# Table-top walking humanoid kit

**Who and why**
- Schools, clubs and small teaching labs buy it from our catalogue to teach robotics and for open-day displays.
- They want a servo-driven humanoid on two legs that students build, program and repair themselves.
- Volume: 2,000 kits a year. Middle price: cost matters, but a robot that wears out in one term comes back to us.

**What it must do**
- 17 driven axes, the class in which buyers compare these robots.
- Walk on a level table, 1 m within 60 s; also bow to 45°, wave and turn its head.
- Carry 100 g in a hand.
- Walk for 15 minutes on a charge.

**Limits**
- Height 350 to 450 mm, to be seen from the back row and still fit a cupboard shelf.
- Mass up to 2.2 kg with battery.
- Supply 7.4 V nominal.

**Use and safety**
- Dry indoor rooms. It will fall over on the table often.
- One hand-operated switch stops all motion.
- The battery comes out without tools, since schools lock batteries away.
- No lead may fit a socket meant for another kind of load.
- The USB port must withstand static discharge to IEC 61000-4-2.
- No sharp edges.

**Must fit**
- Our 12 V adapter (5.5 × 2.1 mm plug) and our USB mini-B cable.
- Assembly and repair with ordinary hand tools.

**Our shop and suppliers**
- We assemble, test and pack. Local firms offer machining, moulding, casting, sheet work, stamping, 3D printing, finishing and circuit boards; the rest comes from catalogues.

**Design reasoning**

## Where the 17 axes go

A leg that walks with a level sole needs roll and pitch at the hip, a knee, and pitch and roll at the ankle: five axes. Two legs take ten. Three in each arm (shoulder pitch, shoulder roll, elbow) give a wave and a carry, and one turns the head. Hip yaw would let the robot turn cleanly, but two more axes make 19, or cost the arms their elbows. I leave it out; turning will be a shuffle.

## Standing on one foot without a balance sensor

The robot can balance actively, or keep its weight over one large sole whenever the other is lifted. The second needs no sensor and suits a level table, so I take it.

The ankle roll axes are 72.5 mm apart. Standing upright, the weight falls 36 mm inside either ankle, but a sole's flat reaches only 26 mm inward, so lifting a foot would tip the robot. It must sway first. With hips about 218 mm above the ankle roll axes, 11° moves them 218 × sin 11° = 42 mm. Upper body (1.1 kg at +5 mm), free leg (0.45 kg at -50 mm) and stance leg (0.45 kg at +20 mm) then balance about 4 mm inside the stance ankle.

The sole is 144 × 88 mm. Centred under its ankle it would reach 44 mm inward and hit its neighbour, so I shift it 14 mm outward, which leaves 12.5 mm between the soles.

A step is 36 mm long and 15 mm high. Sway, lift, carry and set-down take 0.7 + 0.2 + 0.45 + 0.2 = 1.55 s, or 23 mm/s.

## Torque, axis by axis

I work with 2 kg and use a third of a servo's stall torque as its steady rating. The common servo gives 1.67 N m at stall, so just over 0.55 N m steady.

- **Hip roll:** on one foot, (1.1 × 0.035 + 0.45 × 0.09) × 9.81 = 0.77 N m. I allow 0.8, and 0.95 with 100 g in the lowered far hand. The common servo is too weak. A stronger one in the same case gives 2.94 N m, 0.98 steady.
- **Knee:** bent 37° in the walk, it stands 21 mm off the line from hip to ankle: 1.8 × 9.81 × 0.021 = 0.37 N m.
- **Hip pitch:** in a 45° bow, 1.1 × 9.81 × 0.078 / 2 = 0.42 N m each.
- **Ankle pitch:** the bow carries the weight about 50 mm forward: 2 × 9.81 × 0.05 / 2 = 0.49 N m each.
- **Ankle roll:** 10 mm off the axis with the payload, about 0.2 N m.
- **Shoulder:** arm straight out, 0.16 N m for the payload at 159 mm and 0.1 for the arm. The elbow carries less.
- **Head:** with the robot upright, it turns about a vertical axis and carries only friction and inertia.

The fastest move is the knee's in the lift, about 205°/s on an unloaded leg, against 375°/s free speed.

## Servo cases as bones

Moulded limbs would need a tool for almost every link. Instead the servo cases are the structure, and bent sheet joins them. One fork serves 14 joints: hips, knees, ankles, shoulder rolls and elbows.

A plain arm on the horn would be lighter. But with 15 N on a standing hip and the horn face 26.5 mm from the middle of the case, the output bearings would take 0.4 N m of tilt. The servo therefore has a second disc opposite its horn, and the fork holds both.

Two forks bolted web to web at right angles make a hip or an ankle, with axes 46 mm apart. Spring pins clock the webs, so bolt clearance doesn't become lean.

The thigh is two servos between two link plates. In a straight thigh, a knee folded 120° would bring the fork's web within 2.2 mm of the servo, with a 1.3 mm lead between. I kink the plates 14° at each end, which opens the gap to 6.9 mm. The upper arm uses the same plate.

Height adds up: 15 to the ankle roll axis, 46 for the ankle, 132.7 for shin and thigh at their 4° lean, 46 for the hip, 113.5 for the torso and 56 for the head, 409 mm in all.

## A torso that opens at the side

Front and back plates stand 40 mm apart, the length of a servo case, so the hip servos are screwed between them. U-shaped shoulder brackets, two brass pillars, a top plate and a tabbed shelf close the box.

The 80 × 35 × 18 mm battery could sit behind a door in the back, but the controller needs that face. It lies across the belly under a strap and slides out at the left, 2 mm under the shoulder bracket, once the arm is raised. For falls I take 50 g: 49 N on the shelf.

## Sheet, dies and moulds

All sheet is 5052 aluminium, which bends at an inside radius of one thickness. Limbs are 2 mm; torso and link plates are 1.5 mm, except the 2 mm front plate, which is tapped M2. At 28,000 forks and 16,000 link plates a year, stamping dies are justified. The other sheet pieces run at 2,000 to 4,000 and are laser cut, and bent where needed. White pieces are powder coated, so a U that grips a servo is 0.2 mm wider than its case. Black ones are anodised.

Chest, back cover and helmet are moulded in ABS. Printing would save three moulds but leave layer lines on 6,000 visible shells a year. Moulding asks for draft, even walls and edges on which the mould can shut.

## Power, plugs and the stop

Fifteen servos stall at 2 A and two at 3 A: 36 A. The 1,500 mAh pack gives 37.5 A at 25C, and its plug is rated 45 A. Left and right sides have a rail each, 17 and 19 A at stall, behind 20 A fuses. The switch opens both rails.

Servos, loudspeaker and eyes each have their own keyed connector series. A step-down charger is to take the 12 V adapter, and a clamp is to stand right behind the USB port; like the switch, the fuses and the servos' control, they are still to be placed on the board.

## Leads past a folding knee

Each leg's loom is tied behind the hip pitch and ankle pitch servos, far from the knee. Both ties hold it slanted outward, so its slack bows to the side when the knee folds. The knee's own lead lies flat on its servo. Each elbow's lead loops outside the arm in spiral wrap.

## Building and repairing it

The torso grows on its back plate: pillars, hip servos, shoulder walls, shelf, front plate, head. Then come battery, legs, arms, controller and leads. The chest drops into a keyhole and takes two screws; it carries no wire. The back cover comes off with four.

## Check against the brief

- **17 axes, 7.4 V:** met.
- **Height:** met, 409 mm in 350 to 450.
- **Mass:** met on paper. The link budget is 1.75 kg; counting the pieces at their present sizes gives nearer 1.97 kg of 2.2, without the board's missing parts. To be weighed.
- **1 m in 60 s:** 43 s by the step timing; to be tested. Powder-coated soles may slip, so they have holes for pads, which are still to be added.
- **Bow, wave, head turn:** met within steady torque at 45°. A held 90° bow would exceed it.
- **100 g in a hand:** met on both feet, with the shoulder at 0.26 of 0.55 N m. On one foot it isn't shown: the hip has 0.98 N m for an estimated 0.95 with the arm down; with the far arm stretched out it is overloaded. It needs a stronger servo or lighter links.
- **15 minutes:** 1.5 Ah at an estimated 5 A gives 18 minutes, but 14 if a fifth stays in the pack, as it should. Either the walk draws under 4.8 A or the pack must grow; to be tested.
- **Falls:** to be tested. Shoulder pitch and neck hang on the servo output alone, and a blocked hip at full stall may twist its fork: those bearings, and the fork's web at 2.94 N m, must be worked out first.
- **A term's wear:** not shown; gears, bearings and knee leads need an endurance run.
- **Stop switch:** to be tested, once it is on the board. It cuts all drive, but there are no brakes, so the robot can sag. That stays open: whoever set the brief must say whether a limp robot counts as stopped.
- **Battery without tools:** met: strap and plug open by hand, and the pack slides out with 2 mm to spare.
- **Plugs:** met between kinds of load, by pitches of 2.5, 2 and 1.5 mm. Two servo leads can still be swapped, so they need numbers.
- **Static discharge:** to be tested, once port and clamp are on the board.
- **Edges:** sheet is to be tumbled before its finish; to be checked by hand.
- **Adapter and cable:** to be tested. The back cover has a bay for both sockets, which are still to be placed on the board.
- **Hand tools:** met if we set the press-in nuts and spacers and solder the board, loudspeaker and eyes before packing; the spring pins take a small hammer. The many small screws make a long build.
- **Cost:** not costed.

design.py (build123d, millimetres) builds the pieces and their assembly, and ends with product, the parts list, where each made piece names the folder of its shop programs. Its other words: bodies: what moves as one, the first standing still; joins: how the copies of a body hold; joints: a tree, each at 0 in the pose drawn; flexible: thin and springy; cables: drawn only; order: each copy with the way it comes from, and how far; show: about six seconds of the product at work; yearly: how many are made in a year; spec: the ratings, loads, sizes and flows of such a product; drives: what moves each axis; tools: tool points with their payload; balances: it walks, flies, swims or balances. Part 1 of 2:

FILE: design.py
"""Table-top biped with 17 servos: five in each leg, three in each arm, one in the head."""

import functools
import math
from collections import defaultdict
from types import SimpleNamespace

from build123d import *


# Sheet: aluminium 5052, bent at an inside radius of one thickness
WHITE_T = 2  # forks, holders, hands, feet
BLACK_T = 1.5  # link plates and torso
FRONT_T = 2  # the front plate, which is tapped M2
M2_HOLE, M25_HOLE, M3_HOLE, CLINCH_HOLE = 2.4, 3.1, 3.4, 4.2
M2_WIDE = 2.8  # where a bend lies between one screw and the next
COAT_ROOM = 0.2  # in a U that grips a servo and in a pin's hole, for two coats of powder

# Double-shaft robot servo: z is its shaft, toward the horn; its body runs along +x
SERVO_NOSE, SERVO_TAIL, SERVO_W, SERVO_H, SERVO_CORNER = 9.5, 30.5, 20, 40, 3
SERVO_FACE = SERVO_H / 2
SERVO_SEAMS = (-13, 8)
CORNER_SEAT_D, CORNER_SCREWS = 3.6, [(SERVO_CORNER - SERVO_NOSE, side * (SERVO_W / 2 - SERVO_CORNER)) for side in (-1, 1)]  # they close the case
COLLAR_D, COLLAR_H, SPLINE_D = 13, 1, 5.9
HORN_D, HORN_T, HORN_HUB_D, HORN_PCD = 20, 3, 9, 14
HORN_FACE, IDLER_FACE = 26.5, -24
STUB_D, STUB_HEAD_D, IDLER_FLOAT = 6, 7, 0.5  # the idler gives way by its float while a fork goes on
ROW_NEAR, ROW_MID, ROW_FAR, ROW_SIDE, SERVO_THREAD = 13.5, 20.5, 27.5, 7.5, 6
LEAD_Z, GROMMET = -14, (1.5, 3, 5.4)
NEAR_PAIR, MID_PAIR, FAR_PAIR = ([(row, -ROW_SIDE), (row, ROW_SIDE)] for row in (ROW_NEAR, ROW_MID, ROW_FAR))
TRIANGLE = [*MID_PAIR, (ROW_FAR, 0)]
CASE_HOLES = [*NEAR_PAIR, *TRIANGLE, *FAR_PAIR]
HORN_HOLES = [(HORN_PCD / 2, 0), (0, HORN_PCD / 2), (-HORN_PCD / 2, 0), (0, -HORN_PCD / 2)]

# Fork: z is its pivot, its web lies at -x
FORK_W, FORK_REACH, FORK_EYE = 24, 23, 7.2
CHEEK_SINK_D, CHEEK_HEAD_D = 3.7, 3.5  # flush screws, whose cones centre a cheek on its horn or idler
FORK_SPAN = HORN_FACE - IDLER_FACE + 2 * WHITE_T
FORK_SHIFT = (HORN_FACE + IDLER_FACE) / 2  # from the middle of the case to the middle of the fork
GRID = HORN_PCD / 2
WEB_HOLES = [(i * GRID, j * GRID) for i in range(-2, 3) for j in range(-1, 2) if i or j]
WEB_BOLTS = [(i * GRID, j * GRID) for i in (-1, 1) for j in (-1, 1)]
DOWEL_D, DOWEL_FREE_D, DOWEL_WALL, WEB_DOWELS = 2.5, 2.8, 0.5, [(-GRID, 0), (GRID, 0)]  # spring pins clock web to web; each small hole of a web takes one, or an M2 screw
WEB_HOLE = DOWEL_D + COAT_ROOM  # as cut: 0.05 to 0.1 of powder leaves the 2.6 to 2.5 that an ISO 8752 pin asks for

# Skeleton
ANKLE_Z, SHIN, LINK, CROSS = 15, 64, 69, 2 * FORK_REACH
HIP_X, SHOULDER_X, SHOULDER_Z = 35, 77, 102
ANKLE_SETBACK = GRID  # the ankle's roll fork is bolted one hole further back than its pitch fork
LINK_KINK, LINK_W, LINK_TIP, LINK_NOTCH_D = 14, 21, 10.8, 9.4

LEG_LEAN = 4
ARM_OUT = {"right": 16, "left": 20}
ARM_FORWARD = {"right": 0, "left": 0}

# Shin holder, foot and hand
GRIP = SERVO_H + COAT_ROOM
HOLDER_TIP, HOLDER_CORNER = 11, 8
HOLDER_TOP = SHIN - FORK_REACH
SOLE_L, SOLE_W, SOLE_TOE_W, SOLE_CLIP, SOLE_OUT, SOLE_Y = 144, 88, 40, 12, 14, -7
RIM_H, RIM_LOW, RIM_GAP, RIM_RAMP = 10, 7, 36, 6
SOLE_PADS = (64, 117)
MOUNT_FROM, MOUNT_HORN_GAP, MOUNT_TO, MOUNT_TOP, MOUNT_LUG_R = -16.5, 11, 31.5, -3, 4
MOUNT_FEET = [(x, y) for x in (-9, 22) for y in (-13, 13)]
MOUNT_SCREWS = [(ROW_FAR, 0), *((row, -ROW_SIDE) for row in (ROW_NEAR, ROW_MID, ROW_FAR))]
SINK_D = 4.6  # for ISO 10642 M2
HAND_W, HAND_BACK, FINGER_L, FINGER_ANGLE, TIP_L, TIP_ANGLE = 52, 55, 24, 36, 12, 84
THUMB = [(0, 18), (8, 18), (24, 52), (15, 57), (6, 46), (0, 46)]  # inward from the back of the hand, down from the wrist
THUMB_RELIEFS = [THUMB[0][1] - WHITE_T / 2, THUMB[-1][1] + WHITE_T / 2]  # a notch at each end of the thumb's bend
HAND_SCREWS = [(0, -2 * GRID), (0, 2 * GRID), (-GRID, -GRID), (-GRID, GRID)]

# Torso: the origin lies midway between the hip roll axes
FRONT_Y, BACK_Y = SERVO_FACE + FRONT_T, SERVO_FACE + BLACK_T
SIDE_X = SHOULDER_X - FORK_REACH - (HORN_FACE - SERVO_FACE)
TORSO_X, WAIST_X, TORSO_LOW, WAIST_Z, RIBS_Z = SIDE_X + BLACK_T, 52.5, 13, 52, 80
DECK_Z = 112
TORSO_TOP = DECK_Z + BLACK_T
SIDE_LOW, SIDE_FLANGE, COLLAR_SLOT = 63, 15.5, 14
SIDE_SCREWS = [(39, 70), (39, 104)]
SIDE_STOP = SERVO_TAIL + 2.1  # a bolt whose nut stops the shoulder servo's tail
TAB_SCREW, TAB_W, TAB_LOW = (25.5, 104), 15, 98.5
DECK_SCREW, DECK_SPARE, LEDGE_X, LEDGE_Y = (24, -14.5), (24, 11.5), 30, -10.5
DECK_SLOT, DECK_NOTCH_Y = (10.5, 16.5, -3.5), 12  # ways for the shoulder and head leads
STANDOFF, STANDOFF_AF = (47.5, 39.5), 5.5
HIP_SCREWS = [(HIP_X - ROW_SIDE, ROW_FAR), (HIP_X + ROW_SIDE, ROW_FAR), (HIP_X - ROW_SIDE, ROW_MID)]
BACK_WINDOW, FRONT_WINDOW = (32, 14, 102), (56, 18, 76)  # width, height, height of the middle
WINDOW_CORNER, GROMMET_T, GROMMET_LIP = 4, 0.8, 1.5
BATTERY, PAD_T = (80, 35, 18), 1.5  # two cells with their protection board at the left end
SHELF_Z, SHELF_PLAY, SHELF_TAB_X, SHELF_TAB_W = 40, 0.2, 24, 10  # the battery's shelf is trapped by its tabs between front and back plate
STRAP_W, STRAP_T, STRAP_Y, STRAP_SLOT = 12, 1, -10, (2, 14)  # lengthwise round pack and shelf
SPEAKER_D, SPEAKER_H, SPEAKER_RIM, SPEAKER_HOLE, SPEAKER_Z = 28, 5, 1.1, 24, 28  # the front plate is its baffle

TIE_W, TIE_T, TIE_SPAN, TIE_HOLE = 2.5, 1, 8, 3
LEG_TIE = (38, 35.5)  # where a leg's leads are tied to the back plate
TIE_PAD, TIE_MOUNT_H = 12.5, 3.9
# The ties behind the hip's and the ankle's pitch servo lie far from the knee, and hold the loom across the leg:
# as the knee folds, the loom's slack goes out to the side, and not down between the knee's web and its servo
THIGH_TIE, SHIN_TIE = (ROW_NEAR, -3, -60), (ROW_NEAR, -12, 80)  # along the case, along its shaft, and the loom's slant from upward to outward
ARM_TIE_X, ARM_TIE_LIFT = 37.5, 12.5  # an arm's leads are tied to the upper board post, as they rise beside it

# Chest shell: x across, y up the torso, z forward from the front plate
SHELL_WALL, SHELL_DRAFT, ROOT_R = 1.8, 2, 0.6
HEM_LEAN, RUN_OUT = 4, 5  # the mould's halves shut along the hem; open edges run on so far past a shell, as its parting line
CHEST_TOP, CHEST_TOP_X, CHEST_LEDGE, CHEST_DEPTH, CHEST_EDGE, CHEST_BROW = 111, 45.5, 12, 20.5, 3.5, 9
SHIELD_FOOT = [(40, 116), (40.5, 100), (40, 78), (38, 54), (34, 34), (27.5, 18), (20.5, 6), (12, -2.5), (0, -6)]
SHIELD_FACE = [(31, 116), (32, 100), (32, 78), (30, 56), (27, 41), (23, 31), (17, 23.5), (9, 19), (0, 17.5)]
SHIELD_RISE = [(-0.26, 11.8), (-0.04, 12.4), (0.13, 13.7), (0.29, 15.8), (0.47, 18.1), (0.72, 19.9), (1, CHEST_DEPTH)]  # part of the way from foot to face, z
TONGUE = [(27, TORSO_LOW), (22, 4.5), (13.5, -4), (0, -8)]
SHIELD_MIDDLE = 37
VENTS, VENT_W = [(43, 5.5, 20), (35.4, 4.5, 17), (27.8, 3.5, 15)], 3  # y, from x, to x
CHEST_SCREW, CHEST_BOSS_D = (46.5, 18.5), 5
CHEST_POST, TAPPING_BOSS_D, TAPPING_PILOT, TAPPING_HOLE = (0, 93), 4.5, 1.85, 2.6
HOOK_REACH, HOOK_WASHER, KEYHOLE_DROP = FRONT_T + 0.1, (2.7, 8, 0.8), 6  # a washer on the post hangs the chest in a keyhole of the front plate

# Back cover and controller, seen from behind: x to the robot's right, y up, z backward from the back plate
COVER_X, COVER_LOW, COVER_DEPTH, COVER_WALL, COVER_CORNER, COVER_EDGE = 46, 30.5, 28.5, 2, 4, 3.5
BOARD_W, BOARD_H, BOARD_T, BOARD_CORNER, BOARD_Y, BOARD_LIFT = 70, 56, 1.6, 2, 73, 3.5
APRON_W, APRON_EDGE = 60, -39.5  # the board's lower part, which carries the ports
BOARD_HOLE = (31, 24)
BOARD_HOLES = [(i * BOARD_HOLE[0], j * BOARD_HOLE[1]) for i in (-1, 1) for j in (-1, 1)]
POST_L, POST_STUD = 20, 6
PORTS, PORT_BAY = {"battery": -19, "usb": -3.5, "switch": 10.5, "jack": 22.3}, (56, 17)  # one bay, so that fingers reach battery plug and switch
ARCH, SCREW_NOTCH = (9, 11), (7, 3.5)  # width and depth, for the leads of a leg or an arm, and for a standoff's screw
SOCKET_AT, SOCKET_PITCH, SOCKET_PIN, SOCKET_HOLE = (PORTS["battery"], -27), 7.2, 2.5, 2.7  # XT60, lying, mouth down
SOCKET_W, SOCKET_H, SOCKET_MOUTH, SOCKET_DEPTH, SOCKET_CONTACT, PLUG_END = 15.5, 8.2, 16.4, 7.5, 3.5, 30
SOCKET_BLADES, SOCKET_SLOT = (13.5, 6), (0.6, 1.7)  # two support blades: apart, and ahead of the legs
CONTACT_GRIP = 0.04

# Shrouded, keyed JST headers, a series for each kind of load so that no plug fits another kind's
EH = SimpleNamespace(ways=3, pitch=2.5, length=10, width=3.8, offset=-0.3, height=6, mated=8.1, pin=0.64, hole=0.95)
PH = SimpleNamespace(ways=2, pitch=2, length=5.9, width=4.5, offset=-0.55, height=6, mated=8, pin=0.5, hole=0.75)
ZH = SimpleNamespace(ways=2, pitch=1.5, length=4.5, width=3.5, offset=-0.45, height=4.5, mated=5.6, pin=0.5, hole=0.73)
SHROUD_WALL, SHROUD_FLOOR, KEY_W, PLUG_PLAY = 0.5, 1.5, 1.2, 0.05
HEADER_X, HEADER_STEP = 29, 5
SIDES, OTHER = {"right": -1, "left": 1}, {"right": "left", "left": "right"}
LIMB_JOINTS = ("shoulder pitch", "shoulder roll", "elbow", "hip roll", "hip pitch", "knee", "ankle pitch", "ankle roll")
HEADERS = {  # kind, series, x, y, turn
    **{f"{side} {joint}": ("Servo", EH, -sign * HEADER_X, ((len(LIMB_JOINTS) - 1) / 2 - row) * HEADER_STEP, 90 + 90 * sign)
       for side, sign in SIDES.items() for row, joint in enumerate(LIMB_JOINTS)},
    "head yaw": ("Servo", EH, 14.7, 16.5, 0), "loudspeaker": ("Speaker", PH, 14, 22.5, 0), "eyes": ("Eye", ZH, -13, 22.5, 0),
}

# Head: the origin lies on the neck's axis, at the height of the top plate
HELMET_X, HELMET_FRONT, HELMET_BACK, HELMET_CHEEK_Y = 19.5, -35, 22, -18
CROWN = [(HELMET_FRONT - 2, 52), (0, 56), (HELMET_BACK + 2, 55.5)]
CROWN_EDGE, CHIN_Z, JAW_Z, EAR_Y, NAPE_Z, NAPE_TOP = 4, 6.5, 10.5, 0, 44, 45.5
EAR_LOW, EAR_BACK, EAR_DIMPLE, EAR_DIMPLE_D, EAR_DIMPLE_DEPTH = 36.5, 11, (6, 41), 4, 0.2
EYE_X, EYE_Z, EYE_Y, LAMP_D, LAMP_PITCH = 13.5, 34, -26.3, 3, 2.54
HELMET_BOSSES = [(i * 13, y) for i in (-1, 1) for y in (-12, 11)]
HEAD_PLATE_Z = HORN_FACE + SERVO_FACE

# Leads
CORE_D, THIN_D, POWER_D = 1.3, 0.9, 3.3  # servo leads 22 AWG and loudspeaker 24 AWG, eyes 28 AWG, battery 14 AWG
WRAP_D, WRAP_T, WRAP_TURNS = 8, 0.5, 6
WRAP_ARC = [(81, 34, 19), (44, 31, 27), (13, 8, 35)]  # down the upper arm, outward and backward from the shoulder
THIN_WRAP_D, WRAP_PAST = 6, 4  # round the three leads or fewer below the hip, and how far it runs on past a tie
LANE_X, LANE_LIFT, BOW_R = 40.5, 3, 4.5  # beside the board a leg's five leads lie one on another

# Walk: degrees of sway; length and height of a step, and how far the hips sink and lead the ankles
SWAY, STEP, STEP_LIFT, CROUCH, HIP_LEAD = 11, 36, 15, 7, 3

LOW = (Align.CENTER, Align.CENTER, Align.MIN)
HIGH = (Align.CENTER, Align.CENTER, Align.MAX)


def both_sides(points):
    return [(side * x, y) for x, y in points for side in (-1, 1)]


def symmetric(half):
    """The outline of which this is the half at +x."""
    return [*half, *((-x, y) for x, y in reversed(half) if x)]


def channel(width, depth, t):
    """Section of a bent channel by its outside sizes: the web lies on y = 0, the legs run up +y."""
    with BuildSketch() as section:
        with Locations((0, depth)):
            RectangleRounded(width, 2 * depth, 2 * t)
            RectangleRounded(width - 2 * t, 2 * depth - 2 * t, t, mode=Mode.SUBTRACT)
        Rectangle(2 * width, 2 * depth, mode=Mode.INTERSECT)
    return section.sketch


def strip(path, t):
    """Section of a strip whose outer face follows the path, turning right at each bend."""
    outer = [Vector(point) for point in path]
    normals = [(b - a).normalized().cross(Vector(0, 0, 1)) for a, b in zip(outer, outer[1:])]
    inner = [p + (m + n) * t / (1 + m.dot(n)) for p, m, n in zip(outer, normals[:1] + normals, normals + normals[-1:])]
    with BuildSketch() as section:
        Polygon(*inner, *reversed(outer), align=None)
        fillet(corners_at(section, [(p.X, p.Y) for p in outer[1:-1]]), 2 * t)
        fillet(corners_at(section, [(p.X, p.Y) for p in inner[1:-1]]), t)
    return section.sketch


def corners_at(sketch, points):
    return [v for v in sketch.vertices() if any(math.dist((v.X, v.Y), p) < 0.01 for p in points)]


# ---------------------------------------------------------------- sheet pieces


def make_fork():
    with BuildPart() as fork:
        web = Plane((-FORK_REACH, 0, 0), x_dir=(0, 0, 1), z_dir=(0, 1, 0))
        extrude(web * channel(FORK_SPAN, FORK_REACH + FORK_W, WHITE_T), amount=FORK_W / 2, both=True)
        with BuildSketch():
            Circle(FORK_W / 2)
            Rectangle(FORK_REACH, FORK_W, align=(Align.MAX, Align.CENTER))
            Circle(FORK_EYE / 2, mode=Mode.SUBTRACT)
            with Locations(*HORN_HOLES):
                Circle(M2_HOLE / 2, mode=Mode.SUBTRACT)
        extrude(amount=FORK_SPAN, both=True, mode=Mode.INTERSECT)
        with BuildSketch(Plane((-FORK_REACH, 0, 0), x_dir=(0, 0, 1), z_dir=(1, 0, 0))):
            Circle(FORK_EYE / 2)
            with Locations(*WEB_HOLES):
                Circle(WEB_HOLE / 2)
        extrude(amount=WHITE_T, mode=Mode.SUBTRACT)
        with Locations(Plane.XY.offset(FORK_SPAN / 2), Plane.XY.rotated((180, 0, 0)).offset(FORK_SPAN / 2)), Locations(*HORN_HOLES):
            CounterSinkHole(M2_HOLE / 2, CHEEK_SINK_D / 2, WHITE_T, counter_sink_angle=90)
    return fork.part


def make_link_plate():
    """Boomerang that joins the two servos of a thigh or upper arm; their axes lie on x."""
    seats = [Location((-LINK / 2, 0, 0), LINK_KINK), Location((LINK / 2, 0, 0), 180 - LINK_KINK)]
    kink = math.radians(LINK_KINK)
    bends = [(0, LINK / 2 * math.tan(kink) + side * LINK_W / 2 / math.cos(kink)) for side in (1, -1)]
    tips = [tuple((seats[1] * Pos(LINK_TIP, side * LINK_W / 2)).position)[:2] for side in (-1, 1)]
    with BuildPart() as plate:
        with BuildSketch() as outline:
            Polygon(bends[1], tips[1], tips[0], bends[0], (-tips[0][0], tips[0][1]), (-tips[1][0], tips[1][1]), align=None)
            fillet(corners_at(outline, bends), LINK_W)
            with Locations(*seats), Locations((LINK_TIP, 0)):
                SlotCenterToCenter(2 * (ROW_NEAR - LINK_TIP), LINK_NOTCH_D, mode=Mode.SUBTRACT)
            fillet(outline.vertices().filter_by(lambda v: any(abs((s.inverse() * Pos(v)).position.X - LINK_TIP) < 0.01 for s in seats)), 2)
            with Locations(*seats), Locations(*CASE_HOLES):
                Circle(M2_HOLE / 2, mode=Mode.SUBTRACT)
        extrude(amount=BLACK_T)
    return plate.part


def make_shin_holder():
    """Grips the tail of the ankle's pitch servo, in whose frame it is drawn; it is the same either way round."""
    with BuildPart() as holder:
        web = Plane((HOLDER_TOP, 0, 0), x_dir=(0, 0, 1), z_dir=(0, -1, 0))
        extrude(web * channel(GRIP + 2 * WHITE_T, HOLDER_TOP, WHITE_T), amount=FORK_W / 2, both=True)
        with BuildSketch() as cheek:
            with Locations((HOLDER_TIP, 0)):
                Rectangle(HOLDER_TOP, FORK_W, align=(Align.MIN, Align.CENTER))
            fillet(cheek.vertices().group_by(Axis.X)[0], HOLDER_CORNER)
            with Locations((ROW_MID, 0)):
                Circle(FORK_EYE / 2, mode=Mode.SUBTRACT)
            with Locations(*TRIANGLE):
                Circle(M2_HOLE / 2, mode=Mode.SUBTRACT)
        extrude(amount=SERVO_H, both=True, mode=Mode.INTERSECT)
        with BuildSketch(Plane((HOLDER_TOP, 0, 0), x_dir=(0, 0, 1), z_dir=(-1, 0, 0))):
            Circle(FORK_EYE / 2)
            with Locations(*WEB_BOLTS, *WEB_DOWELS):
                Circle(WEB_HOLE / 2)
        extrude(amount=WHITE_T, mode=Mode.SUBTRACT)
    return holder.part


def make_foot_mount():
    """Cradle of the ankle's roll servo: the origin on its axis, x outward, z up."""
    floor = WHITE_T - ANKLE_Z
    with BuildPart() as mount:
        section = channel(GRIP + 2 * WHITE_T, ANKLE_Z + MOUNT_LUG_R, WHITE_T)
        extrude(Plane.YZ.shift_origin((0, 0, floor)).offset(MOUNT_FROM) * section, amount=MOUNT_TO - MOUNT_FROM, dir=(1, 0, 0))
        with BuildSketch(Plane.XZ) as wall:
            for start, end in (MOUNT_FROM, -MOUNT_HORN_GAP), (MOUNT_HORN_GAP, MOUNT_TO):
                with Locations((start, floor)):
                    Rectangle(end - start, MOUNT_TOP - floor, align=Align.MIN)
            with Locations((ROW_FAR, -MOUNT_LUG_R)):
                SlotCenterToCenter(2 * MOUNT_LUG_R, 2 * MOUNT_LUG_R, rotation=90)
            fillet(corners_at(wall, [(MOUNT_HORN_GAP, MOUNT_TOP), (ROW_FAR - MOUNT_LUG_R, MOUNT_TOP)]), 1.5)
            fillet(corners_at(wall, [(MOUNT_FROM, MOUNT_TOP), (-MOUNT_HORN_GAP, MOUNT_TOP)]), 2.5)
            with Locations(*MOUNT_SCREWS):
                Circle(M2_HOLE / 2, mode=Mode.SUBTRACT)
        extrude(amount=SERVO_H, both=True, mode=Mode.INTERSECT)
        with BuildSketch(Plane.XY.offset(floor)):
            Rectangle(2 * MOUNT_HORN_GAP, GRIP - 2 * WHITE_T)
        extrude(amount=WHITE_T)
        with Locations(Plane.XY.offset(floor + WHITE_T)), Locations(*MOUNT_FEET):
            Hole(1, WHITE_T)  # tapped M2
    return mount.part


def sole_sinks():
    """The mount's screws for a left and for a right foot."""
    return both_sides([(x - SOLE_OUT, y + ANKLE_SETBACK + FORK_SHIFT - SOLE_Y) for x, y in MOUNT_FEET])


def make_sole():
    rim_end, flat = SOLE_L / 2 - SOLE_CLIP, SOLE_W / 2 - 2 * WHITE_T
    with BuildPart() as sole:
        extrude(Plane.XZ * channel(SOLE_W, RIM_H + 1, WHITE_T), amount=rim_end, both=True)
        with BuildSketch(Plane.YZ) as rim:
            crest = [(rim_end - RIM_RAMP, RIM_H), (RIM_GAP / 2 + RIM_H - RIM_LOW, RIM_H), (RIM_GAP / 2, RIM_LOW)]
            Polygon(*symmetric([(rim_end, 0), (rim_end, 2 * WHITE_T), *crest]), align=None)
            fillet(corners_at(rim, both_sides(crest)), 3)
        extrude(amount=SOLE_W, both=True, mode=Mode.INTERSECT)
        with BuildSketch() as ends:
            toe = [(SOLE_TOE_W / 2, SOLE_L / 2), (SOLE_TOE_W / 2, -SOLE_L / 2)]
            Polygon(*symmetric([toe[1], (flat, -rim_end), (flat, rim_end), toe[0]]), align=None)
            fillet(corners_at(ends, both_sides(toe)), 6)
        extrude(amount=WHITE_T)
        with GridLocations(*SOLE_PADS, 2, 2):
            Hole(M3_HOLE / 2)
        with Locations(*(Location((x, y, 0), (180, 0, 0)) for x, y in sole_sinks())):
            CounterSinkHole(M2_HOLE / 2, SINK_D / 2, counter_sink_angle=90)
    return sole.part


def make_hand_left():
    """Hangs under the elbow's fork: the origin in the middle of its web, x outward, z up."""
    back = FORK_W / 2
    knuckle = Vector(back, -HAND_BACK)
    joint = knuckle + Vector(0, -FINGER_L).rotate(Axis.Z, -FINGER_ANGLE)
    tip = joint + Vector(0, -TIP_L).rotate(Axis.Z, -TIP_ANGLE)
    with BuildPart() as hand:
        extrude(Plane.XZ * strip([(-back, 0), (back, 0), knuckle, joint, tip], WHITE_T), amount=HAND_W / 2, both=True)
        corners = hand.edges().filter_by(lambda e: abs(e.length - WHITE_T) < 0.01)
        wrist = corners.filter_by(lambda e: e.center().X < 1 - back and e.center().Z > -3)
        fingers = corners.filter_by(lambda e: e.center().X < tip.X + 1 and e.center().Z < tip.Y + 2.5)
        fillet([*wrist, *fingers], 3)
        with Locations(*HAND_SCREWS):
            Hole(1, WHITE_T)  # tapped M2
        with BuildSketch(Plane.YZ.offset(back)), Locations(*((-HAND_W / 2, -down) for down in THUMB_RELIEFS)):
            SlotOverall(2 * WHITE_T, WHITE_T)
        extrude(amount=-WHITE_T, mode=Mode.SUBTRACT)
    with BuildPart() as thumb:
        front = -HAND_W / 2 - 2 * WHITE_T
        extrude(strip([(back, 1 - HAND_W / 2), (back, front), (-HAND_W, front)], WHITE_T), amount=2 * HAND_BACK, dir=(0, 0, -1))
        with BuildSketch(Plane.XZ) as outline:
            points = [(back - inward, -down) for inward, down in THUMB]
            Polygon(*points, align=None)
            fillet(corners_at(outline, points[1:5]), 4)
        extrude(amount=HAND_W, both=True, mode=Mode.INTERSECT)
        add(hand.part)
    return thumb.part


def make_hand_right():
    with BuildPart() as hand:
        add(make_hand_left())
        mirror(about=Plane.YZ, mode=Mode.REPLACE)
    return hand.part


def torso_outline(top):
    """Front and back plate, with the holes that they share."""
    with BuildSketch() as plate:
        half = [(WAIST_X, TORSO_LOW), (WAIST_X, WAIST_Z), (TORSO_X, RIBS_Z), (TORSO_X, top)]
        Polygon(*symmetric(half), align=None)
        fillet(corners_at(plate, both_sides(half[1:3])), 40)
        fillet(corners_at(plate, both_sides([half[0], half[3]])), 2)
        for d, spots in (M2_HOLE, HIP_SCREWS), (M25_HOLE, SIDE_SCREWS), (M3_HOLE, [STANDOFF]):
            with Locations(*both_sides(spots)):
                Circle(d / 2, mode=Mode.SUBTRACT)
        with Locations(*both_sides([(SHELF_TAB_X, SHELF_Z + BLACK_T / 2)])):
            Rectangle(SHELF_TAB_W + SHELF_PLAY, BLACK_T + SHELF_PLAY, mode=Mode.SUBTRACT)
    return plate.sketch


def make_front_plate():
    top = DECK_Z - 2 * FRONT_T
    face = Plane.XZ.offset(SERVO_FACE)
    with BuildPart() as plate:
        extrude(face * torso_outline(top), amount=FRONT_T, dir=face.z_dir)
        ledge = strip([(-FRONT_Y, top - 1), (-FRONT_Y, DECK_Z), (LEDGE_Y, DECK_Z)], FRONT_T)
        extrude(Plane.YZ * ledge, amount=LEDGE_X, both=True)
        with BuildSketch(face):
            with Locations((0, FRONT_WINDOW[2])):
                RectangleRounded(*FRONT_WINDOW[:2], WINDOW_CORNER)
            with Locations((0, SPEAKER_Z)):
                Circle(SPEAKER_HOLE / 2)
            with Locations(CHEST_POST):
                with Locations((0, KEYHOLE_DROP / 2)):
                    SlotCenterToCenter(KEYHOLE_DROP, TAPPING_BOSS_D + 0.4, rotation=90)
                with Locations((0, KEYHOLE_DROP)):
                    Circle(HOOK_WASHER[1] / 2 + 0.5)
            with Locations(*both_sides([CHEST_SCREW])):
                Circle(1)  # tapped M2
        extrude(amount=FRONT_T, mode=Mode.SUBTRACT)
        with Locations(Plane.XY.offset(DECK_Z)), Locations(*both_sides([DECK_SCREW])):
            Hole(1, FRONT_T)  # tapped M2
    return plate.part


def make_back_plate():
    face = Plane.XZ.offset(-BACK_Y)
    with BuildPart() as plate:
        extrude(face * torso_outline(TORSO_TOP), amount=BLACK_T, dir=face.z_dir)
        with BuildSketch(face):
            with Locations((0, BACK_WINDOW[2])):
                RectangleRounded(*BACK_WINDOW[:2], WINDOW_CORNER)
            with Locations(*both_sides([TAB_SCREW])):
                Circle(M25_HOLE / 2)
            with Locations(*((x, BOARD_Y + y) for x, y in BOARD_HOLES)):
                Circle(CLINCH_HOLE / 2)
            with Locations(*both_sides([LEG_TIE])), GridLocations(TIE_SPAN + TIE_T, 1, 2, 1):
                Circle(TIE_HOLE / 2)
        extrude(amount=BLACK_T, mode=Mode.SUBTRACT)
    return plate.part


def make_battery_shelf():
    """As long as the pack, with an ear at each end that keeps the strap."""
    end, side = BATTERY[0] / 2, SERVO_FACE - SHELF_PLAY / 2
    ear = [(end + STRAP_T + 2.5, -side), (end + STRAP_T + 2.5, 0), (end, 0), (end, side)]
    with BuildPart() as shelf:
        with BuildSketch() as outline:
            Polygon(*symmetric(ear), align=None)
            fillet(outline.vertices(), 1.5)
            with GridLocations(2 * SHELF_TAB_X, 1, 2, 1):
                RectangleRounded(SHELF_TAB_W, 2 * (side + BLACK_T), 0.5)
            with Locations(*both_sides([(end + STRAP_T / 2, STRAP_Y)])):
                RectangleRounded(*STRAP_SLOT, 0.8, mode=Mode.SUBTRACT)
        extrude(amount=BLACK_T)
    return shelf.part


def make_shoulder_bracket():
    """Side wall of the torso, which carries a shoulder's pitch servo; drawn on the left."""
    with BuildPart() as bracket:
        web = Plane((TORSO_X, 0, SIDE_LOW), x_dir=(0, 1, 0), z_dir=(0, 0, 1))
        extrude(web * channel(SERVO_H, SIDE_FLANGE, BLACK_T), amount=DECK_Z - SIDE_LOW, dir=(0, 0, 1))
        with BuildSketch(Plane.YZ.offset(SIDE_X)):
            with Locations((0, DECK_Z)):
                SlotCenterToCenter(2 * (DECK_Z - SHOULDER_Z), COLLAR_SLOT, rotation=90)
            with Locations(*((y, SHOULDER_Z - row) for row, y in [*NEAR_PAIR, *FAR_PAIR, (SIDE_STOP, 0)])):
                Circle(M2_HOLE / 2)
        extrude(amount=BLACK_T, mode=Mode.SUBTRACT)
        with BuildSketch(Plane.XZ):
            with Locations(*SIDE_SCREWS):
                Circle(CLINCH_HOLE / 2)
        extrude(amount=SERVO_H, both=True, mode=Mode.SUBTRACT)
    return bracket.part


def make_top_plate():
    back, (slot_in, slot_out, slot_end) = SERVO_FACE - 2 * BLACK_T, DECK_SLOT
    with BuildPart() as plate:
        with BuildSketch(Plane.XY.offset(DECK_Z)) as deck:
            half = [(TORSO_X, -FRONT_Y), (TORSO_X, back), (slot_out, back), (slot_out, slot_end), (slot_in, slot_end), (slot_in, DECK_NOTCH_Y)]
            Polygon(*symmetric(half), align=None)
            fillet(deck.vertices(), 1.2)
            Circle(FORK_EYE / 2, mode=Mode.SUBTRACT)
            with PolarLocations(HORN_PCD / 2, 4, start_angle=45):
                Circle(M2_HOLE / 2, mode=Mode.SUBTRACT)
            with Locations(*both_sides([DECK_SCREW, DECK_SPARE])):
                Circle(M2_WIDE / 2, mode=Mode.SUBTRACT)
        extrude(amount=BLACK_T)
        tab = strip([(back - 1, TORSO_TOP), (SERVO_FACE, TORSO_TOP), (SERVO_FACE, TAB_LOW)], BLACK_T)
        for x, z in both_sides([TAB_SCREW]):
            extrude(Plane.YZ.offset(x) * tab, amount=TAB_W / 2, both=True)
            with Locations(Location((x, SERVO_FACE, z), (-90, 0, 0))):
                Hole(CLINCH_HOLE / 2, BLACK_T)
    return plate.part


def make_head_plate():
    """Lies on the upturned head servo and carries the helmet."""
    (x, front), (_, back) = HELMET_BOSSES[2:]
    with BuildPart() as plate:
        with BuildSketch() as outline:
            Polygon(*symmetric([(SERVO_W / 2, -ROW_MID - 3), (SERVO_W / 2, front - 3), (x + 3, front - 3), (x + 3, back + 3)]), align=None)
            fillet(outline.vertices(), 2.5)
            Circle(HORN_HUB_D / 2, mode=Mode.SUBTRACT)
            with Locations(*((y, -row) for row, y in NEAR_PAIR + MID_PAIR)):
                Circle(M2_HOLE / 2, mode=Mode.SUBTRACT)
            with Locations(*HELMET_BOSSES):
                Circle(TAPPING_HOLE / 2, mode=Mode.SUBTRACT)
        extrude(amount=BLACK_T)
    return plate.part


# ---------------------------------------------------------------- moulded shells


def room_round(room, fittings):
    """The room in a shell less its bosses and ribs, whose roots are rounded."""
    with BuildPart() as rest:
        add(room)
        add(fittings, mode=Mode.SUBTRACT)
        fillet([e for e in new_edges(room, fittings, combined=rest.part) if e.center().Z > 1], ROOT_R)
    return rest.part


def chest_base(inset, z):
    """Outline of the chest's flat ground at height z; it runs out past the top and the tongue."""
    lean = inset + z * math.tan(math.radians(SHELL_DRAFT))
    end, low = SHIELD_FOOT[0][1] + 2, TONGUE[-1][1] - 8
    end_x = WAIST_X + (CHEST_TOP_X - WAIST_X) * (end - WAIST_Z) / (CHEST_TOP - WAIST_Z)
    with BuildSketch(Plane.XY.offset(z)) as outline:
        Polygon(*symmetric([(WAIST_X - lean, low + lean), (WAIST_X - lean, WAIST_Z), (end_x - lean, end - lean)]), align=None)
        fillet(corners_at(outline, both_sides([(WAIST_X - lean, WAIST_Z)])), 120)
    return outline.sketch


def shield_contour(part, z, inset):
    """A level line of the raised shield, that part of the way from its foot to its face."""
    half = []
    for foot, face in zip(SHIELD_FOOT, SHIELD_FACE):
        point = Vector(foot) + (Vector(face) - Vector(foot)) * part
        point -= (point - Vector(0, max(point.Y, SHIELD_MIDDLE))).normalized() * inset
        half.append((point.X, point.Y))
    with BuildSketch(Plane.XY.offset(z)) as contour:
        with BuildLine():
            curve = Spline(*symmetric(half))
            Line(curve @ 1, curve @ 0)
        make_face()
    return contour.sketch


@functools.cache
def chest_body(wall=0.0):
    """The chest's outside, or with a wall the room in it."""
    top = CHEST_TOP - wall
    with BuildPart() as body:
        loft([chest_base(wall, -bool(wall)), chest_base(wall, CHEST_LEDGE - wall)], ruled=True)
        fillet([e for e in body.edges().group_by(Axis.Z)[-1] if abs(e.center().X) > 1], CHEST_EDGE - wall)
        loft([shield_contour(part, z - wall, wall * 0.65) for part, z in SHIELD_RISE])
        with BuildSketch(Plane.YZ) as side:
            crest = CHEST_DEPTH + 0.1 - wall
            brow = (top - (crest + 2) * math.tan(math.radians(SHELL_DRAFT)), crest)
            Polygon((-40, -2), (top, -2), brow, (-40, crest), align=None)
            fillet(corners_at(side, [brow]), CHEST_BROW - wall)
        extrude(amount=2 * WAIST_X, both=True, mode=Mode.INTERSECT)
    return body.part


def chest_openings():
    """What is cut out of the chest's wall: the hem round the tongue, and the six vents."""
    lean, end = math.tan(math.radians(HEM_LEAN)), WAIST_X + RUN_OUT
    with BuildPart() as openings:
        with BuildSketch(Plane((0, (CHEST_LEDGE + 1) * lean, -1))):
            with BuildLine():
                curve = Spline(*symmetric(TONGUE))
                Polyline(curve @ 0, (end, TORSO_LOW), (end, -30), (-end, -30), (-end, TORSO_LOW), curve @ 1)
            make_face()
        extrude(amount=CHEST_DEPTH + 2, dir=(0, -lean, 1))
        with BuildSketch(Plane.XY.offset(CHEST_DEPTH - SHELL_WALL - 1)):
            for y, start, end in VENTS:
                with Locations(*both_sides([((start + end) / 2, y)])):
                    SlotOverall(end - start + 1, VENT_W)
        extrude(amount=SHELL_WALL + 2, dir=(0, 0, 1))
    return openings.part


def chest_fittings():
    """The two lower screw bosses."""
    with BuildPart() as fittings:
        with BuildSketch(), Locations(*both_sides([CHEST_SCREW])):
            Circle(CHEST_BOSS_D / 2)
        extrude(amount=CHEST_LEDGE - 1, taper=-0.6)
    return fittings.part


def chest_room():
    """The room behind the chest, less the post for the hook, which a rib ties to the brow."""
    with BuildPart() as room:
        add(room_round(chest_body(SHELL_WALL), chest_fittings()))
        with BuildSketch(), Locations(CHEST_POST):
            Circle(TAPPING_BOSS_D / 2)
            Rectangle(1.1, CHEST_TOP - CHEST_POST[1], align=(Align.CENTER, Align.MIN))
        extrude(amount=CHEST_DEPTH, taper=-0.6, mode=Mode.SUBTRACT)
    return room.part


def chest_bores():
    with BuildPart() as bores:
        with BuildSketch(Plane.XY.offset(CHEST_LEDGE + 1)), Locations(*both_sides([CHEST_SCREW])):
            Circle(M2_HOLE / 2)
        extrude(amount=-CHEST_LEDGE - 2, taper=-0.6)
        with BuildSketch(Plane.XY.offset(-HOOK_REACH)), Locations(CHEST_POST):
            Circle(TAPPING_PILOT / 2)
        extrude(amount=CHEST_DEPTH + HOOK_REACH - 2, taper=0.6)
    return bores.part


def chest_neck():
    """The end of the post, which reaches through the front plate."""
    with BuildPart() as neck:
        with BuildSketch(), Locations(CHEST_POST):
            Circle(TAPPING_BOSS_D / 2 - 0.05)
        extrude(amount=HOOK_REACH, dir=(0, 0, -1))
        add(chest_bores(), mode=Mode.SUBTRACT)
    return neck.part


def make_chest_shell():
    with BuildPart() as shell:
        add(chest_body())
        add(chest_room(), mode=Mode.SUBTRACT)
        add(chest_openings(), mode=Mode.SUBTRACT)
        add(chest_bores(), mode=Mode.SUBTRACT)
        add(chest_neck())
    return shell.part


@functools.cache
def cover_body(wall=0.0):
    with BuildPart() as body:
        with BuildSketch(Plane.XY), Locations((0, (TORSO_TOP + COVER_LOW) / 2)):
            RectangleRounded(2 * (COVER_X - wall), TORSO_TOP - COVER_LOW - 2 * wall, COVER_CORNER + 1 - wall)
        extrude(amount=COVER_DEPTH - wall, taper=1.5)
        fillet(body.edges().group_by(Axis.Z)[-1], COVER_EDGE - wall)
    return body.part


def arch(width, depth, corner):
    """A drafted notch that stands on y = 0."""
    with BuildSketch() as notch:
        with Locations((0, -1)):
            Trapezoid(width + depth * 0.1, depth + 1, 87, align=(Align.CENTER, Align.MIN))
        fillet(notch.vertices().group_by(Axis.Y)[-1], corner)
    return notch.sketch


def cover_openings():
    """Notches in the rim for the ports, for the leads of legs and arms, and over the standoffs' screws."""
    with BuildPart() as openings:
        hem = Plane.XZ.offset(-COVER_LOW)
        extrude(hem * arch(*PORT_BAY, 2), amount=3, both=True)
        for side in (-1, 1):
            extrude(hem * Pos(side * LEG_TIE[0], 0) * arch(*ARCH, 3.5), amount=4.5, both=True)
            flank = Plane.YZ.offset(side * COVER_X)
            extrude(flank * Pos(BOARD_Y + BOARD_HOLE[1], 0) * arch(*ARCH, 3.5), amount=3, both=True)
            extrude(flank * Pos(STANDOFF[1], 0) * arch(*SCREW_NOTCH, 1.5), amount=3, both=True)
    return openings.part


def cover_screws():
    return [(x, BOARD_Y + y) for x, y in BOARD_HOLES]


def cover_fittings():
    """Pads that stand on the four posts."""
    foot = BOARD_LIFT + BOARD_T + POST_L
    with BuildPart() as pads:
        with BuildSketch(Plane.XY.offset(foot)), Locations(*cover_screws()):
            Circle(3)
        extrude(amount=COVER_DEPTH - foot - 1.5)
    return pads.part


def make_back_cover():
    with BuildPart() as cover:
        add(cover_body())
        add(room_round(cover_body(COVER_WALL), cover_fittings()), mode=Mode.SUBTRACT)
        add(cover_openings(), mode=Mode.SUBTRACT)
        with Locations(*cover_screws()):
            Hole(M3_HOLE / 2)
    return cover.part


def helmet_plan(inset, z):
    lean = inset + (z - CHIN_Z) * math.tan(math.radians(1))
    x, front, back = HELMET_X - lean, HELMET_FRONT + lean, HELMET_BACK - lean
    with BuildSketch(Plane.XY.offset(z)) as plan:
        with BuildLine():
            for side in (-1, 1):
                Bezier((0, front), (side * x * 0.75, front), (side * x, front + 3), (side * x, HELMET_CHEEK_Y))
            FilletPolyline((x, HELMET_CHEEK_Y), (x, back), (-x, back), (-x, HELMET_CHEEK_Y), radius=7 - lean)
        make_face()
    return plan.sketch


@functools.cache
def helmet_body(wall=0.0):
    with BuildPart() as body:
        loft([helmet_plan(wall, CHIN_Z - bool(wall)), helmet_plan(wall, CROWN[1][1] + 2)], ruled=True)
        with BuildSketch(Plane.YZ):
            with BuildLine():
                crown = ThreePointArc(*((y, z - wall) for y, z in CROWN))
                Polyline(crown @ 0, (CROWN[0][0], 0), (CROWN[2][0], 0), crown @ 1)
            make_face()
        extrude(amount=2 * HELMET_X, both=True, mode=Mode.INTERSECT)
        fillet(body.faces().sort_by(Axis.Z)[-1].edges(), CROWN_EDGE - wall)
    return body.part


def helmet_openings():
    """The jaw's line, which dips to the chin, and the open nape under the ears and the cap."""
    flank, back = HELMET_X + RUN_OUT, HELMET_BACK + RUN_OUT
    with BuildPart() as openings:
        with BuildSketch(Plane.YZ) as side:
            line = [(EAR_Y - 2, JAW_Z), (EAR_Y + 1, EAR_LOW - 1), (EAR_BACK - 0.5, EAR_LOW + 0.5), (EAR_BACK, NAPE_Z), (HELMET_BACK + 2, NAPE_TOP)]
            Polygon((HELMET_CHEEK_Y, 0), (back, 0), (back, NAPE_TOP), *reversed(line), (HELMET_CHEEK_Y, JAW_Z), align=None)
            fillet(corners_at(side, line[:1]), 4)
            fillet(corners_at(side, line[1:4]), 2.5)
        extrude(amount=flank, both=True)
        with BuildSketch(Plane.XZ.offset(-HELMET_CHEEK_Y)):
            Polygon((1.5, 0), (flank, 0), (flank, JAW_Z), (HELMET_X - 3, JAW_Z), (1.5, CHIN_Z), align=None)
            mirror(about=Plane.YZ)
        extrude(amount=HELMET_CHEEK_Y - HELMET_FRONT + RUN_OUT, dir=(0, -1, 0))
    return openings.part


def helmet_outside():
    """With a dimple in each ear, shallow enough to strip from the cavity."""
    floor = HELMET_X - (EAR_DIMPLE[1] - CHIN_Z) * math.tan(math.radians(1)) - EAR_DIMPLE_DEPTH
    with BuildPart() as outside:
        add(helmet_body())
        with Locations(*(Location((side * floor, *EAR_DIMPLE), (0, side * 90, 0)) for side in (-1, 1))):
            Cone(EAR_DIMPLE_D / 2 - 0.5, EAR_DIMPLE_D / 2 + 0.5, 2 * EAR_DIMPLE_DEPTH, align=LOW, mode=Mode.SUBTRACT)
    return outside.part


def helmet_eyes():
    with BuildPart() as pins:
        with BuildSketch(Plane.XZ.offset(-EYE_Y - 1)), Locations(*both_sides([(EYE_X, EYE_Z)])):
            Circle(LAMP_D / 2 + 0.05)
        extrude(amount=20, dir=(0, -1, 0))
    return pins.part


def helmet_fittings():
    """Bosses for the head plate's screws."""
    with BuildPart() as bosses:
        with BuildSketch(Plane.XY.offset(HEAD_PLATE_Z + BLACK_T)), Locations(*HELMET_BOSSES):
            Circle(TAPPING_BOSS_D / 2)
        extrude(amount=7, taper=-1)
    return bosses.part


def helmet_pilots():
    """The bosses are cored up into the wall, so that the crown doesn't sink."""
    with BuildPart() as pins:
        with BuildSketch(Plane.XY.offset(HEAD_PLATE_Z)), Locations(*HELMET_BOSSES):
            Circle(TAPPING_PILOT / 2)
        extrude(amount=10, taper=0.6)
        add(helmet_body(0.7 * SHELL_WALL), mode=Mode.INTERSECT)
    return pins.part


def make_helmet():
    with BuildPart() as helmet:
        add(helmet_outside())
        add(room_round(helmet_body(SHELL_WALL), helmet_fittings()), mode=Mode.SUBTRACT)
        add(helmet_openings(), mode=Mode.SUBTRACT)
        add(helmet_eyes(), mode=Mode.SUBTRACT)
        add(helmet_pilots(), mode=Mode.SUBTRACT)
    return helmet.part


# ---------------------------------------------------------------- controller


def make_controller_board():
    with BuildPart() as board:
        with BuildSketch() as outline:
            Polygon(*symmetric([(APRON_W / 2, APRON_EDGE), (APRON_W / 2, -BOARD_H / 2), (BOARD_W / 2, -BOARD_H / 2), (BOARD_W / 2, BOARD_H / 2)]), align=None)
            fillet(outline.vertices(), BOARD_CORNER)
            with Locations(*BOARD_HOLES):
                Circle(1.6, mode=Mode.SUBTRACT)
            for _, series, x, y, _ in HEADERS.values():
                with Locations((x, y)), GridLocations(series.pitch, 1, series.ways, 1):
                    Circle(series.hole / 2, mode=Mode.SUBTRACT)
            with Locations(SOCKET_AT):
                with GridLocations(SOCKET_PITCH, 1, 2, 1):
                    Circle(SOCKET_HOLE / 2, mode=Mode.SUBTRACT)
                with Locations((0, -SOCKET_BLADES[1])), GridLocations(SOCKET_BLADES[0], 1, 2, 1):
                    SlotOverall(SOCKET_SLOT[1], SOCKET_SLOT[0], rotation=90, mode=Mode.SUBTRACT)
        extrude(amount=BOARD_T)
    return board.part


# ---------------------------------------------------------------- bought parts


def make_servo_case():
    """With motor, four gear stages, two ball bearings, potentiometer and driver inside."""
    middle = ((SERVO_TAIL - SERVO_NOSE) / 2, 0)
    with BuildPart() as case:
        with BuildSketch(), Locations(middle):
            RectangleRounded(SERVO_NOSE + SERVO_TAIL, SERVO_W, SERVO_CORNER)
        extrude(amount=SERVO_FACE, both=True)
        chamfer(case.edges().filter_by(Plane.XY), 0.8)
        with BuildSketch(*(Plane.XY.offset(z) for z in SERVO_SEAMS)), Locations(middle):
            Rectangle(SERVO_NOSE + SERVO_TAIL + 1, SERVO_W + 1)
            RectangleRounded(SERVO_NOSE + SERVO_TAIL - 0.4, SERVO_W - 0.4, SERVO_CORNER - 0.2, mode=Mode.SUBTRACT)
        extrude(amount=0.3, mode=Mode.SUBTRACT)
        with Locations((-SERVO_NOSE, 0, LEAD_Z)):
            Box(2 * GROMMET[0], *GROMMET[1:])
        with Locations((0, 0, SERVO_FACE)):
            Cylinder(COLLAR_D / 2, COLLAR_H, align=LOW)
        with Locations((0, 0, SERVO_FACE + COLLAR_H)):
            Hole(SPLINE_D / 2 + 0.03, 8)
        with Locations((0, 0, IDLER_FACE)):
            Cylinder(STUB_D / 2, -IDLER_FACE - SERVO_FACE, align=LOW)
            Cylinder(STUB_HEAD_D / 2, 1, align=LOW)  # the screw that keeps the idler
        with Locations(Plane.XY.offset(SERVO_FACE), Plane.XY.rotated((180, 0, 0)).offset(SERVO_FACE)):
            with Locations(*CASE_HOLES):
                Hole(1, SERVO_THREAD)  # tapped M2
            with Locations(*FAR_PAIR):
                Hole(CORNER_SEAT_D / 2, 0.3)
            with Locations(*CORNER_SCREWS):
                Hole(CORNER_SEAT_D / 2, 1.2)
                with Locations((0, 0, -0.3)):
                    Cylinder(CORNER_SEAT_D / 2 - 0.3, 1, align=HIGH)
                    add(recess(1.8, 0.6), mode=Mode.SUBTRACT)
    return case.part


def recess(across, deep):
    """Cross recess, down from z = 0."""
    with BuildPart() as cross:
        for turn in (0, 90):
            Box(across, across / 4, deep, rotation=(0, 0, turn), align=HIGH)
    return cross.part


def make_servo_output():
    """Splined shaft with its round horn and centre screw."""
    with BuildPart() as output:
        with Locations((0, 0, HORN_FACE)):
            Cylinder(HORN_D / 2, HORN_T, align=HIGH)
            chamfer(output.edges().group_by(Axis.Z)[-1], 0.5)  # leads the fork on
            Cylinder(HORN_HUB_D / 2, HORN_FACE - SERVO_FACE - COLLAR_H - 0.2, align=HIGH)
            Cylinder(SPLINE_D / 2, HORN_FACE - SERVO_FACE - COLLAR_H + 7.9, align=HIGH)
            Hole(3.5, 2)
            with Locations(*HORN_HOLES):
                Hole(1, HORN_T)  # tapped M2
        with Locations((0, 0, HORN_FACE - 0.1)):
            Cylinder(2.8, 2, align=HIGH)
            add(recess(3, 1.2), mode=Mode.SUBTRACT)
    return output.part


def make_servo_idler():
    with BuildPart() as idler:
        with Locations((0, 0, IDLER_FACE)):
            Cylinder(HORN_D / 2, -IDLER_FACE - SERVO_FACE - IDLER_FLOAT, align=LOW)
            chamfer(idler.edges().group_by(Axis.Z)[0], 0.5)  # leads the fork on
            Cylinder(STUB_HEAD_D / 2 + 0.2, 1.1, align=LOW, mode=Mode.SUBTRACT)
            Hole(STUB_D / 2 + 0.03)
            with Locations(*HORN_HOLES):
                Hole(1)  # tapped M2
    return idler.part


def make_pan_screw(d, length):
    """ISO 7045; with d = 2.2, the tapping screw."""
    head_d, head_h = {2: (4, 1.6), 2.2: (4.2, 1.8), 2.5: (5, 2.1), 3: (5.6, 2.4)}[d]
    with BuildPart() as screw:
        Cylinder(head_d / 2, head_h, align=LOW)
        fillet(screw.edges().group_by(Axis.Z)[-1], head_h * 0.55)
        Cylinder(d / 2, length, align=HIGH)
        with Locations((0, 0, head_h)):
            add(recess(d, head_h * 0.6), mode=Mode.SUBTRACT)
    return screw.part


def make_sunk_screw():
    """ISO 10642 M2 x 4."""
    with BuildPart() as screw:
        Cone(1, 2.24, 1.24, align=HIGH)
        Cylinder(1, 4, align=HIGH)
        with BuildSketch():
            RegularPolygon(0.65, 6, major_radius=False)
        extrude(amount=-0.8, mode=Mode.SUBTRACT)
    return screw.part


def make_cheek_screw():
    """JCIS 10-70 countersunk M2 x 5, with the small head."""
    with BuildPart() as screw:
        Cone(1, CHEEK_HEAD_D / 2, CHEEK_HEAD_D / 2 - 1, align=HIGH)
        Cylinder(1, 5, align=HIGH)
        add(recess(1.8, 0.7), mode=Mode.SUBTRACT)
    return screw.part

def make_spring_pin():
    """ISO 8752 at its free diameter, as long as two webs are thick."""
    with BuildPart() as pin:
        Cylinder(DOWEL_FREE_D / 2, 2 * WHITE_T, align=HIGH)
        chamfer(pin.edges().filter_by(GeomType.CIRCLE), 0.3)
        Hole(DOWEL_FREE_D / 2 - DOWEL_WALL)
        Box(1, DOWEL_FREE_D, 2 * WHITE_T, align=(Align.CENTER, Align.MIN, Align.MAX), mode=Mode.SUBTRACT)  # the slot
    return pin.part


def make_hook_washer():
    """ISO 7093 M2.5."""
    bore, outside, thickness = HOOK_WASHER
    with BuildPart() as washer:
        Cylinder(outside / 2, thickness, align=LOW)
        Hole(bore / 2)
    return washer.part


def make_nut():
    """ISO 4032 M2."""
    with BuildPart() as nut:
        with BuildSketch():
            RegularPolygon(2, 6, major_radius=False)
            Circle(1, mode=Mode.SUBTRACT)
        extrude(amount=1.6)
    return nut.part


def make_clinch_nut():
    with BuildPart() as nut:
        Cylinder(3.15, 1.5, align=LOW)
        Cylinder(CLINCH_HOLE / 2, 0.9, align=HIGH)
        Hole(1.25)
    return nut.part


def make_clinch_standoff():
    with BuildPart() as standoff:
        Cylinder(CLINCH_HOLE / 2, BLACK_T + BOARD_LIFT, align=LOW)
        Hole(1.5)
    return standoff.part


def make_standoff(length, stud=0):
    """Brass hexagon, M3 in both ends, or with a stud below."""
    with BuildPart() as standoff:
        with BuildSketch():
            RegularPolygon(STANDOFF_AF / 2, 6, major_radius=False)
        extrude(amount=length)
        with Locations((0, 0, length)):
            Hole(1.5, 8)
        if stud:
            Cylinder(1.5, stud, align=HIGH)
        else:
            Cylinder(1.5, 8, align=LOW, mode=Mode.SUBTRACT)
    return standoff.part


def make_battery():
    with BuildPart() as battery:
        Box(*BATTERY, align=LOW)
        fillet(battery.edges(), 2)
    return battery.part


def make_battery_pad():
    """Foam tape on the shelf, under the pack."""
    with BuildPart() as pad:
        Box(BATTERY[0] - 2, BATTERY[1], PAD_T, align=LOW)
    return pad.part


def make_battery_strap():
    """Lengthwise round pack and shelf, whose underside is z = 0; it opens at the left end."""
    length, height = BATTERY[0], BLACK_T + PAD_T + BATTERY[2]
    with BuildPart() as strap:
        with BuildSketch(Plane.XZ), Locations((0, height / 2)):
            RectangleRounded(length + 2 * STRAP_T, height + 2 * STRAP_T, STRAP_T)
            Rectangle(length, height, mode=Mode.SUBTRACT)
        extrude(amount=STRAP_W / 2, both=True)
    return strap.part


def make_cable_tie(span, over, under):
    """Drawn tight round what runs along y, over and under z = 0."""
    with BuildPart() as tie:
        with BuildSketch(Plane.XZ):
            for grow, mode in (TIE_T, Mode.ADD), (0, Mode.SUBTRACT):
                with BuildSketch(mode=mode) as loop, Locations((0, (over - under) / 2)):
                    Rectangle(span + 2 * grow, over + under + 2 * grow)
                    fillet(loop.vertices().group_by(Axis.Y)[-1], span / 2 - 0.5 + grow)
                    fillet(loop.vertices().group_by(Axis.Y)[0], 0.8 + grow)
        extrude(amount=TIE_W / 2, both=True)
        with Locations((0, 0, over + TIE_T / 2)):
            Box(4.5, 4.5, 3.5, align=LOW)
    return tie.part


def make_tie_mount():
    """Self-adhesive pad with a bridge, under which the tie runs along x."""
    with BuildPart() as mount:
        with BuildSketch():
            RectangleRounded(TIE_PAD, TIE_PAD, 1)
        extrude(amount=TIE_MOUNT_H - BLACK_T - TIE_T - 0.2)
        Box(TIE_SPAN - 2, TIE_W + 4, TIE_MOUNT_H, align=LOW)
        with Locations((0, 0, TIE_MOUNT_H - BLACK_T)):
            Box(TIE_SPAN, TIE_W + 0.6, TIE_T + 0.2, align=HIGH, mode=Mode.SUBTRACT)
    return mount.part


def make_window_grommet():
    """U strip on the rim of the back plate's window; the plate's outer face is z = 0."""
    width, height, _ = BACK_WINDOW
    with BuildPart() as grommet:
        with BuildSketch(Plane.XY.offset(GROMMET_T)):
            RectangleRounded(width + 2 * GROMMET_LIP, height + 2 * GROMMET_LIP, WINDOW_CORNER + GROMMET_LIP)
            RectangleRounded(width - 2 * GROMMET_T, height - 2 * GROMMET_T, WINDOW_CORNER - GROMMET_T, mode=Mode.SUBTRACT)
        extrude(amount=-BLACK_T - 2 * GROMMET_T)
        with BuildSketch():
            Rectangle(2 * width, 2 * height)
            RectangleRounded(width, height, WINDOW_CORNER, mode=Mode.SUBTRACT)
        extrude(amount=-BLACK_T, mode=Mode.SUBTRACT)
    return grommet.part


def make_loudspeaker():
    """Its rim's front lies on z = 0, its magnet points to -z."""
    r = SPEAKER_D / 2
    with BuildPart() as speaker:
        with BuildSketch(Plane.XZ):
            cone, rim = [(0, -1.4), (5, -2), (r - 2, -0.6)], [(r - 2, 0), (r, 0), (r, -SPEAKER_RIM)]
            basket, magnet = [(r - 2.3, -SPEAKER_RIM), (r - 2.6, -3.1)], [(7, -3.1), (7, -SPEAKER_H), (0, -SPEAKER_H)]
            Polygon(*cone, *rim, *basket, *magnet, align=None)
        revolve(axis=Axis.Z)
        with Locations((0, 9, -3.1)):
            Box(5, 3.5, 0.6, align=HIGH)  # solder pads
    return speaker.part


def make_eye_lamp():
    with BuildPart() as lamp:
        Cylinder(LAMP_D / 2, 3.66, align=LOW)
        with Locations((0, 0, 3.66)):
            Sphere(LAMP_D / 2)
        Cylinder(1.9, 1, align=LOW)
        with GridLocations(LAMP_PITCH, 1, 2, 1):
            Box(0.5, 0.5, 4, align=HIGH)
    return lamp.part


def keyed_section(series, inset):
    """The room in a header's shroud, with the keyway through its one wall."""
    with BuildSketch() as section, Locations((0, series.offset)):
        Rectangle(series.length - 2 * (SHROUD_WALL + inset), series.width - 2 * (SHROUD_WALL + inset))
        Rectangle(KEY_W - 2 * inset, series.width / 2, align=(Align.CENTER, Align.MIN))
    return section.sketch


def make_header(series):
    """It stands on z = 0, its pins along x."""
    with BuildPart() as header:
        with Locations((0, series.offset)):
            Box(series.length, series.width, series.height, align=LOW)
        extrude(Plane.XY.offset(SHROUD_FLOOR) * keyed_section(series, 0), amount=series.height, dir=(0, 0, 1), mode=Mode.SUBTRACT)
        with Locations((0, 0, -3.2)), GridLocations(series.pitch, 1, series.ways, 1):
            Box(series.pin, series.pin, 3.2 + series.height - 1, align=LOW)
    return header.part


def make_plug(series):
    """Crimp housing, in its header's frame."""
    with BuildPart() as plug:
        extrude(Plane.XY.offset(SHROUD_FLOOR) * keyed_section(series, PLUG_PLAY), amount=series.mated - SHROUD_FLOOR, dir=(0, 0, 1))
        chamfer(plug.edges().group_by(Axis.Z)[0], 0.3)  # leads it in
        with Locations((0, series.offset, series.mated)):
            Box(series.length, series.width, 0.8, align=HIGH)  # the rim that a finger nail grips
        with GridLocations(series.pitch, 1, series.ways, 1):
            Box(series.pin - CONTACT_GRIP, series.pin - CONTACT_GRIP, series.height - 0.5, align=LOW, mode=Mode.SUBTRACT)
    return plug.part


def xt60_section(inset):
    """At the socket's mouth; keyed by two bevels on the minus side."""
    with BuildSketch(Plane.XZ.offset(SOCKET_MOUTH)) as section:
        with Locations((0, SOCKET_H / 2)):
            Rectangle(SOCKET_W - 2 * inset, SOCKET_H - 2 * inset)
        chamfer(section.vertices().group_by(Axis.X)[-1], 2.2 - 0.6 * inset)
    return section.sketch


def make_battery_socket():
    """XT60PW-M: its legs go through z = 0, its mouth opens to -y."""
    with BuildPart() as socket:
        extrude(xt60_section(0), amount=SOCKET_MOUTH - 2, dir=(0, 1, 0))
        extrude(xt60_section(0.8), amount=SOCKET_DEPTH, dir=(0, 1, 0), mode=Mode.SUBTRACT)
        with Locations((0, 0, SOCKET_H / 2)), GridLocations(SOCKET_PITCH, 1, 2, 1):
            Cylinder(SOCKET_PIN / 2, SOCKET_H / 2 + 3, align=HIGH)
            Box(SOCKET_CONTACT + 0.2, SOCKET_CONTACT + 1, SOCKET_CONTACT + 0.2)
            Cylinder(SOCKET_CONTACT / 2, SOCKET_MOUTH - 1, rotation=(90, 0, 0), align=LOW)
        with Locations((0, -SOCKET_BLADES[1], -3)), GridLocations(SOCKET_BLADES[0], 1, 2, 1):
            Box(SOCKET_SLOT[0] - 0.2, SOCKET_SLOT[1] - 0.4, 3 + SOCKET_H / 2, align=LOW)
    return socket.part


def make_battery_plug():
    """XT60H-F with its sheath, in its socket's frame."""
    with BuildPart() as plug:
        extrude(xt60_section(0), amount=PLUG_END - SOCKET_MOUTH, dir=(0, -1, 0))
        extrude(xt60_section(0.9), amount=SOCKET_DEPTH - 0.2, dir=(0, 1, 0))
        with Locations((0, 0, SOCKET_H / 2)), GridLocations(SOCKET_PITCH, 1, 2, 1):
            Cylinder((SOCKET_CONTACT - CONTACT_GRIP) / 2, SOCKET_MOUTH, rotation=(90, 0, 0), align=LOW, mode=Mode.SUBTRACT)
    return plug.part


# ---------------------------------------------------------------- the robot, link by link

UP, FRONT, LEFT = Vector(0, 0, 1), Vector(0, -1, 0), Vector(1, 0, 0)
LEG_WAY = UP.rotate(Axis.X, LEG_LEAN)
ANKLE = UP * (ANKLE_Z + CROSS)
KNEE = ANKLE + LEG_WAY * SHIN
HIP = KNEE + LEG_WAY * LINK
TORSO = Plane(HIP + UP * CROSS - FRONT * FORK_SHIFT)
CHEST = Plane(TORSO.origin + FRONT * FRONT_Y, LEFT, FRONT)
BACK = Plane(TORSO.origin - FRONT * BACK_Y, -LEFT, -FRONT)
BOARD = Plane(BACK.from_local_coords((0, BOARD_Y, BOARD_LIFT)), -LEFT, -FRONT)
NECK = TORSO.offset(TORSO_TOP)

PLACES, BODIES, JOINS, JOINTS, DRIVES, SERVOS = defaultdict(list), {"torso": []}, [], [], [], {}
PLUGS, LOOM_TIES = {}, {}
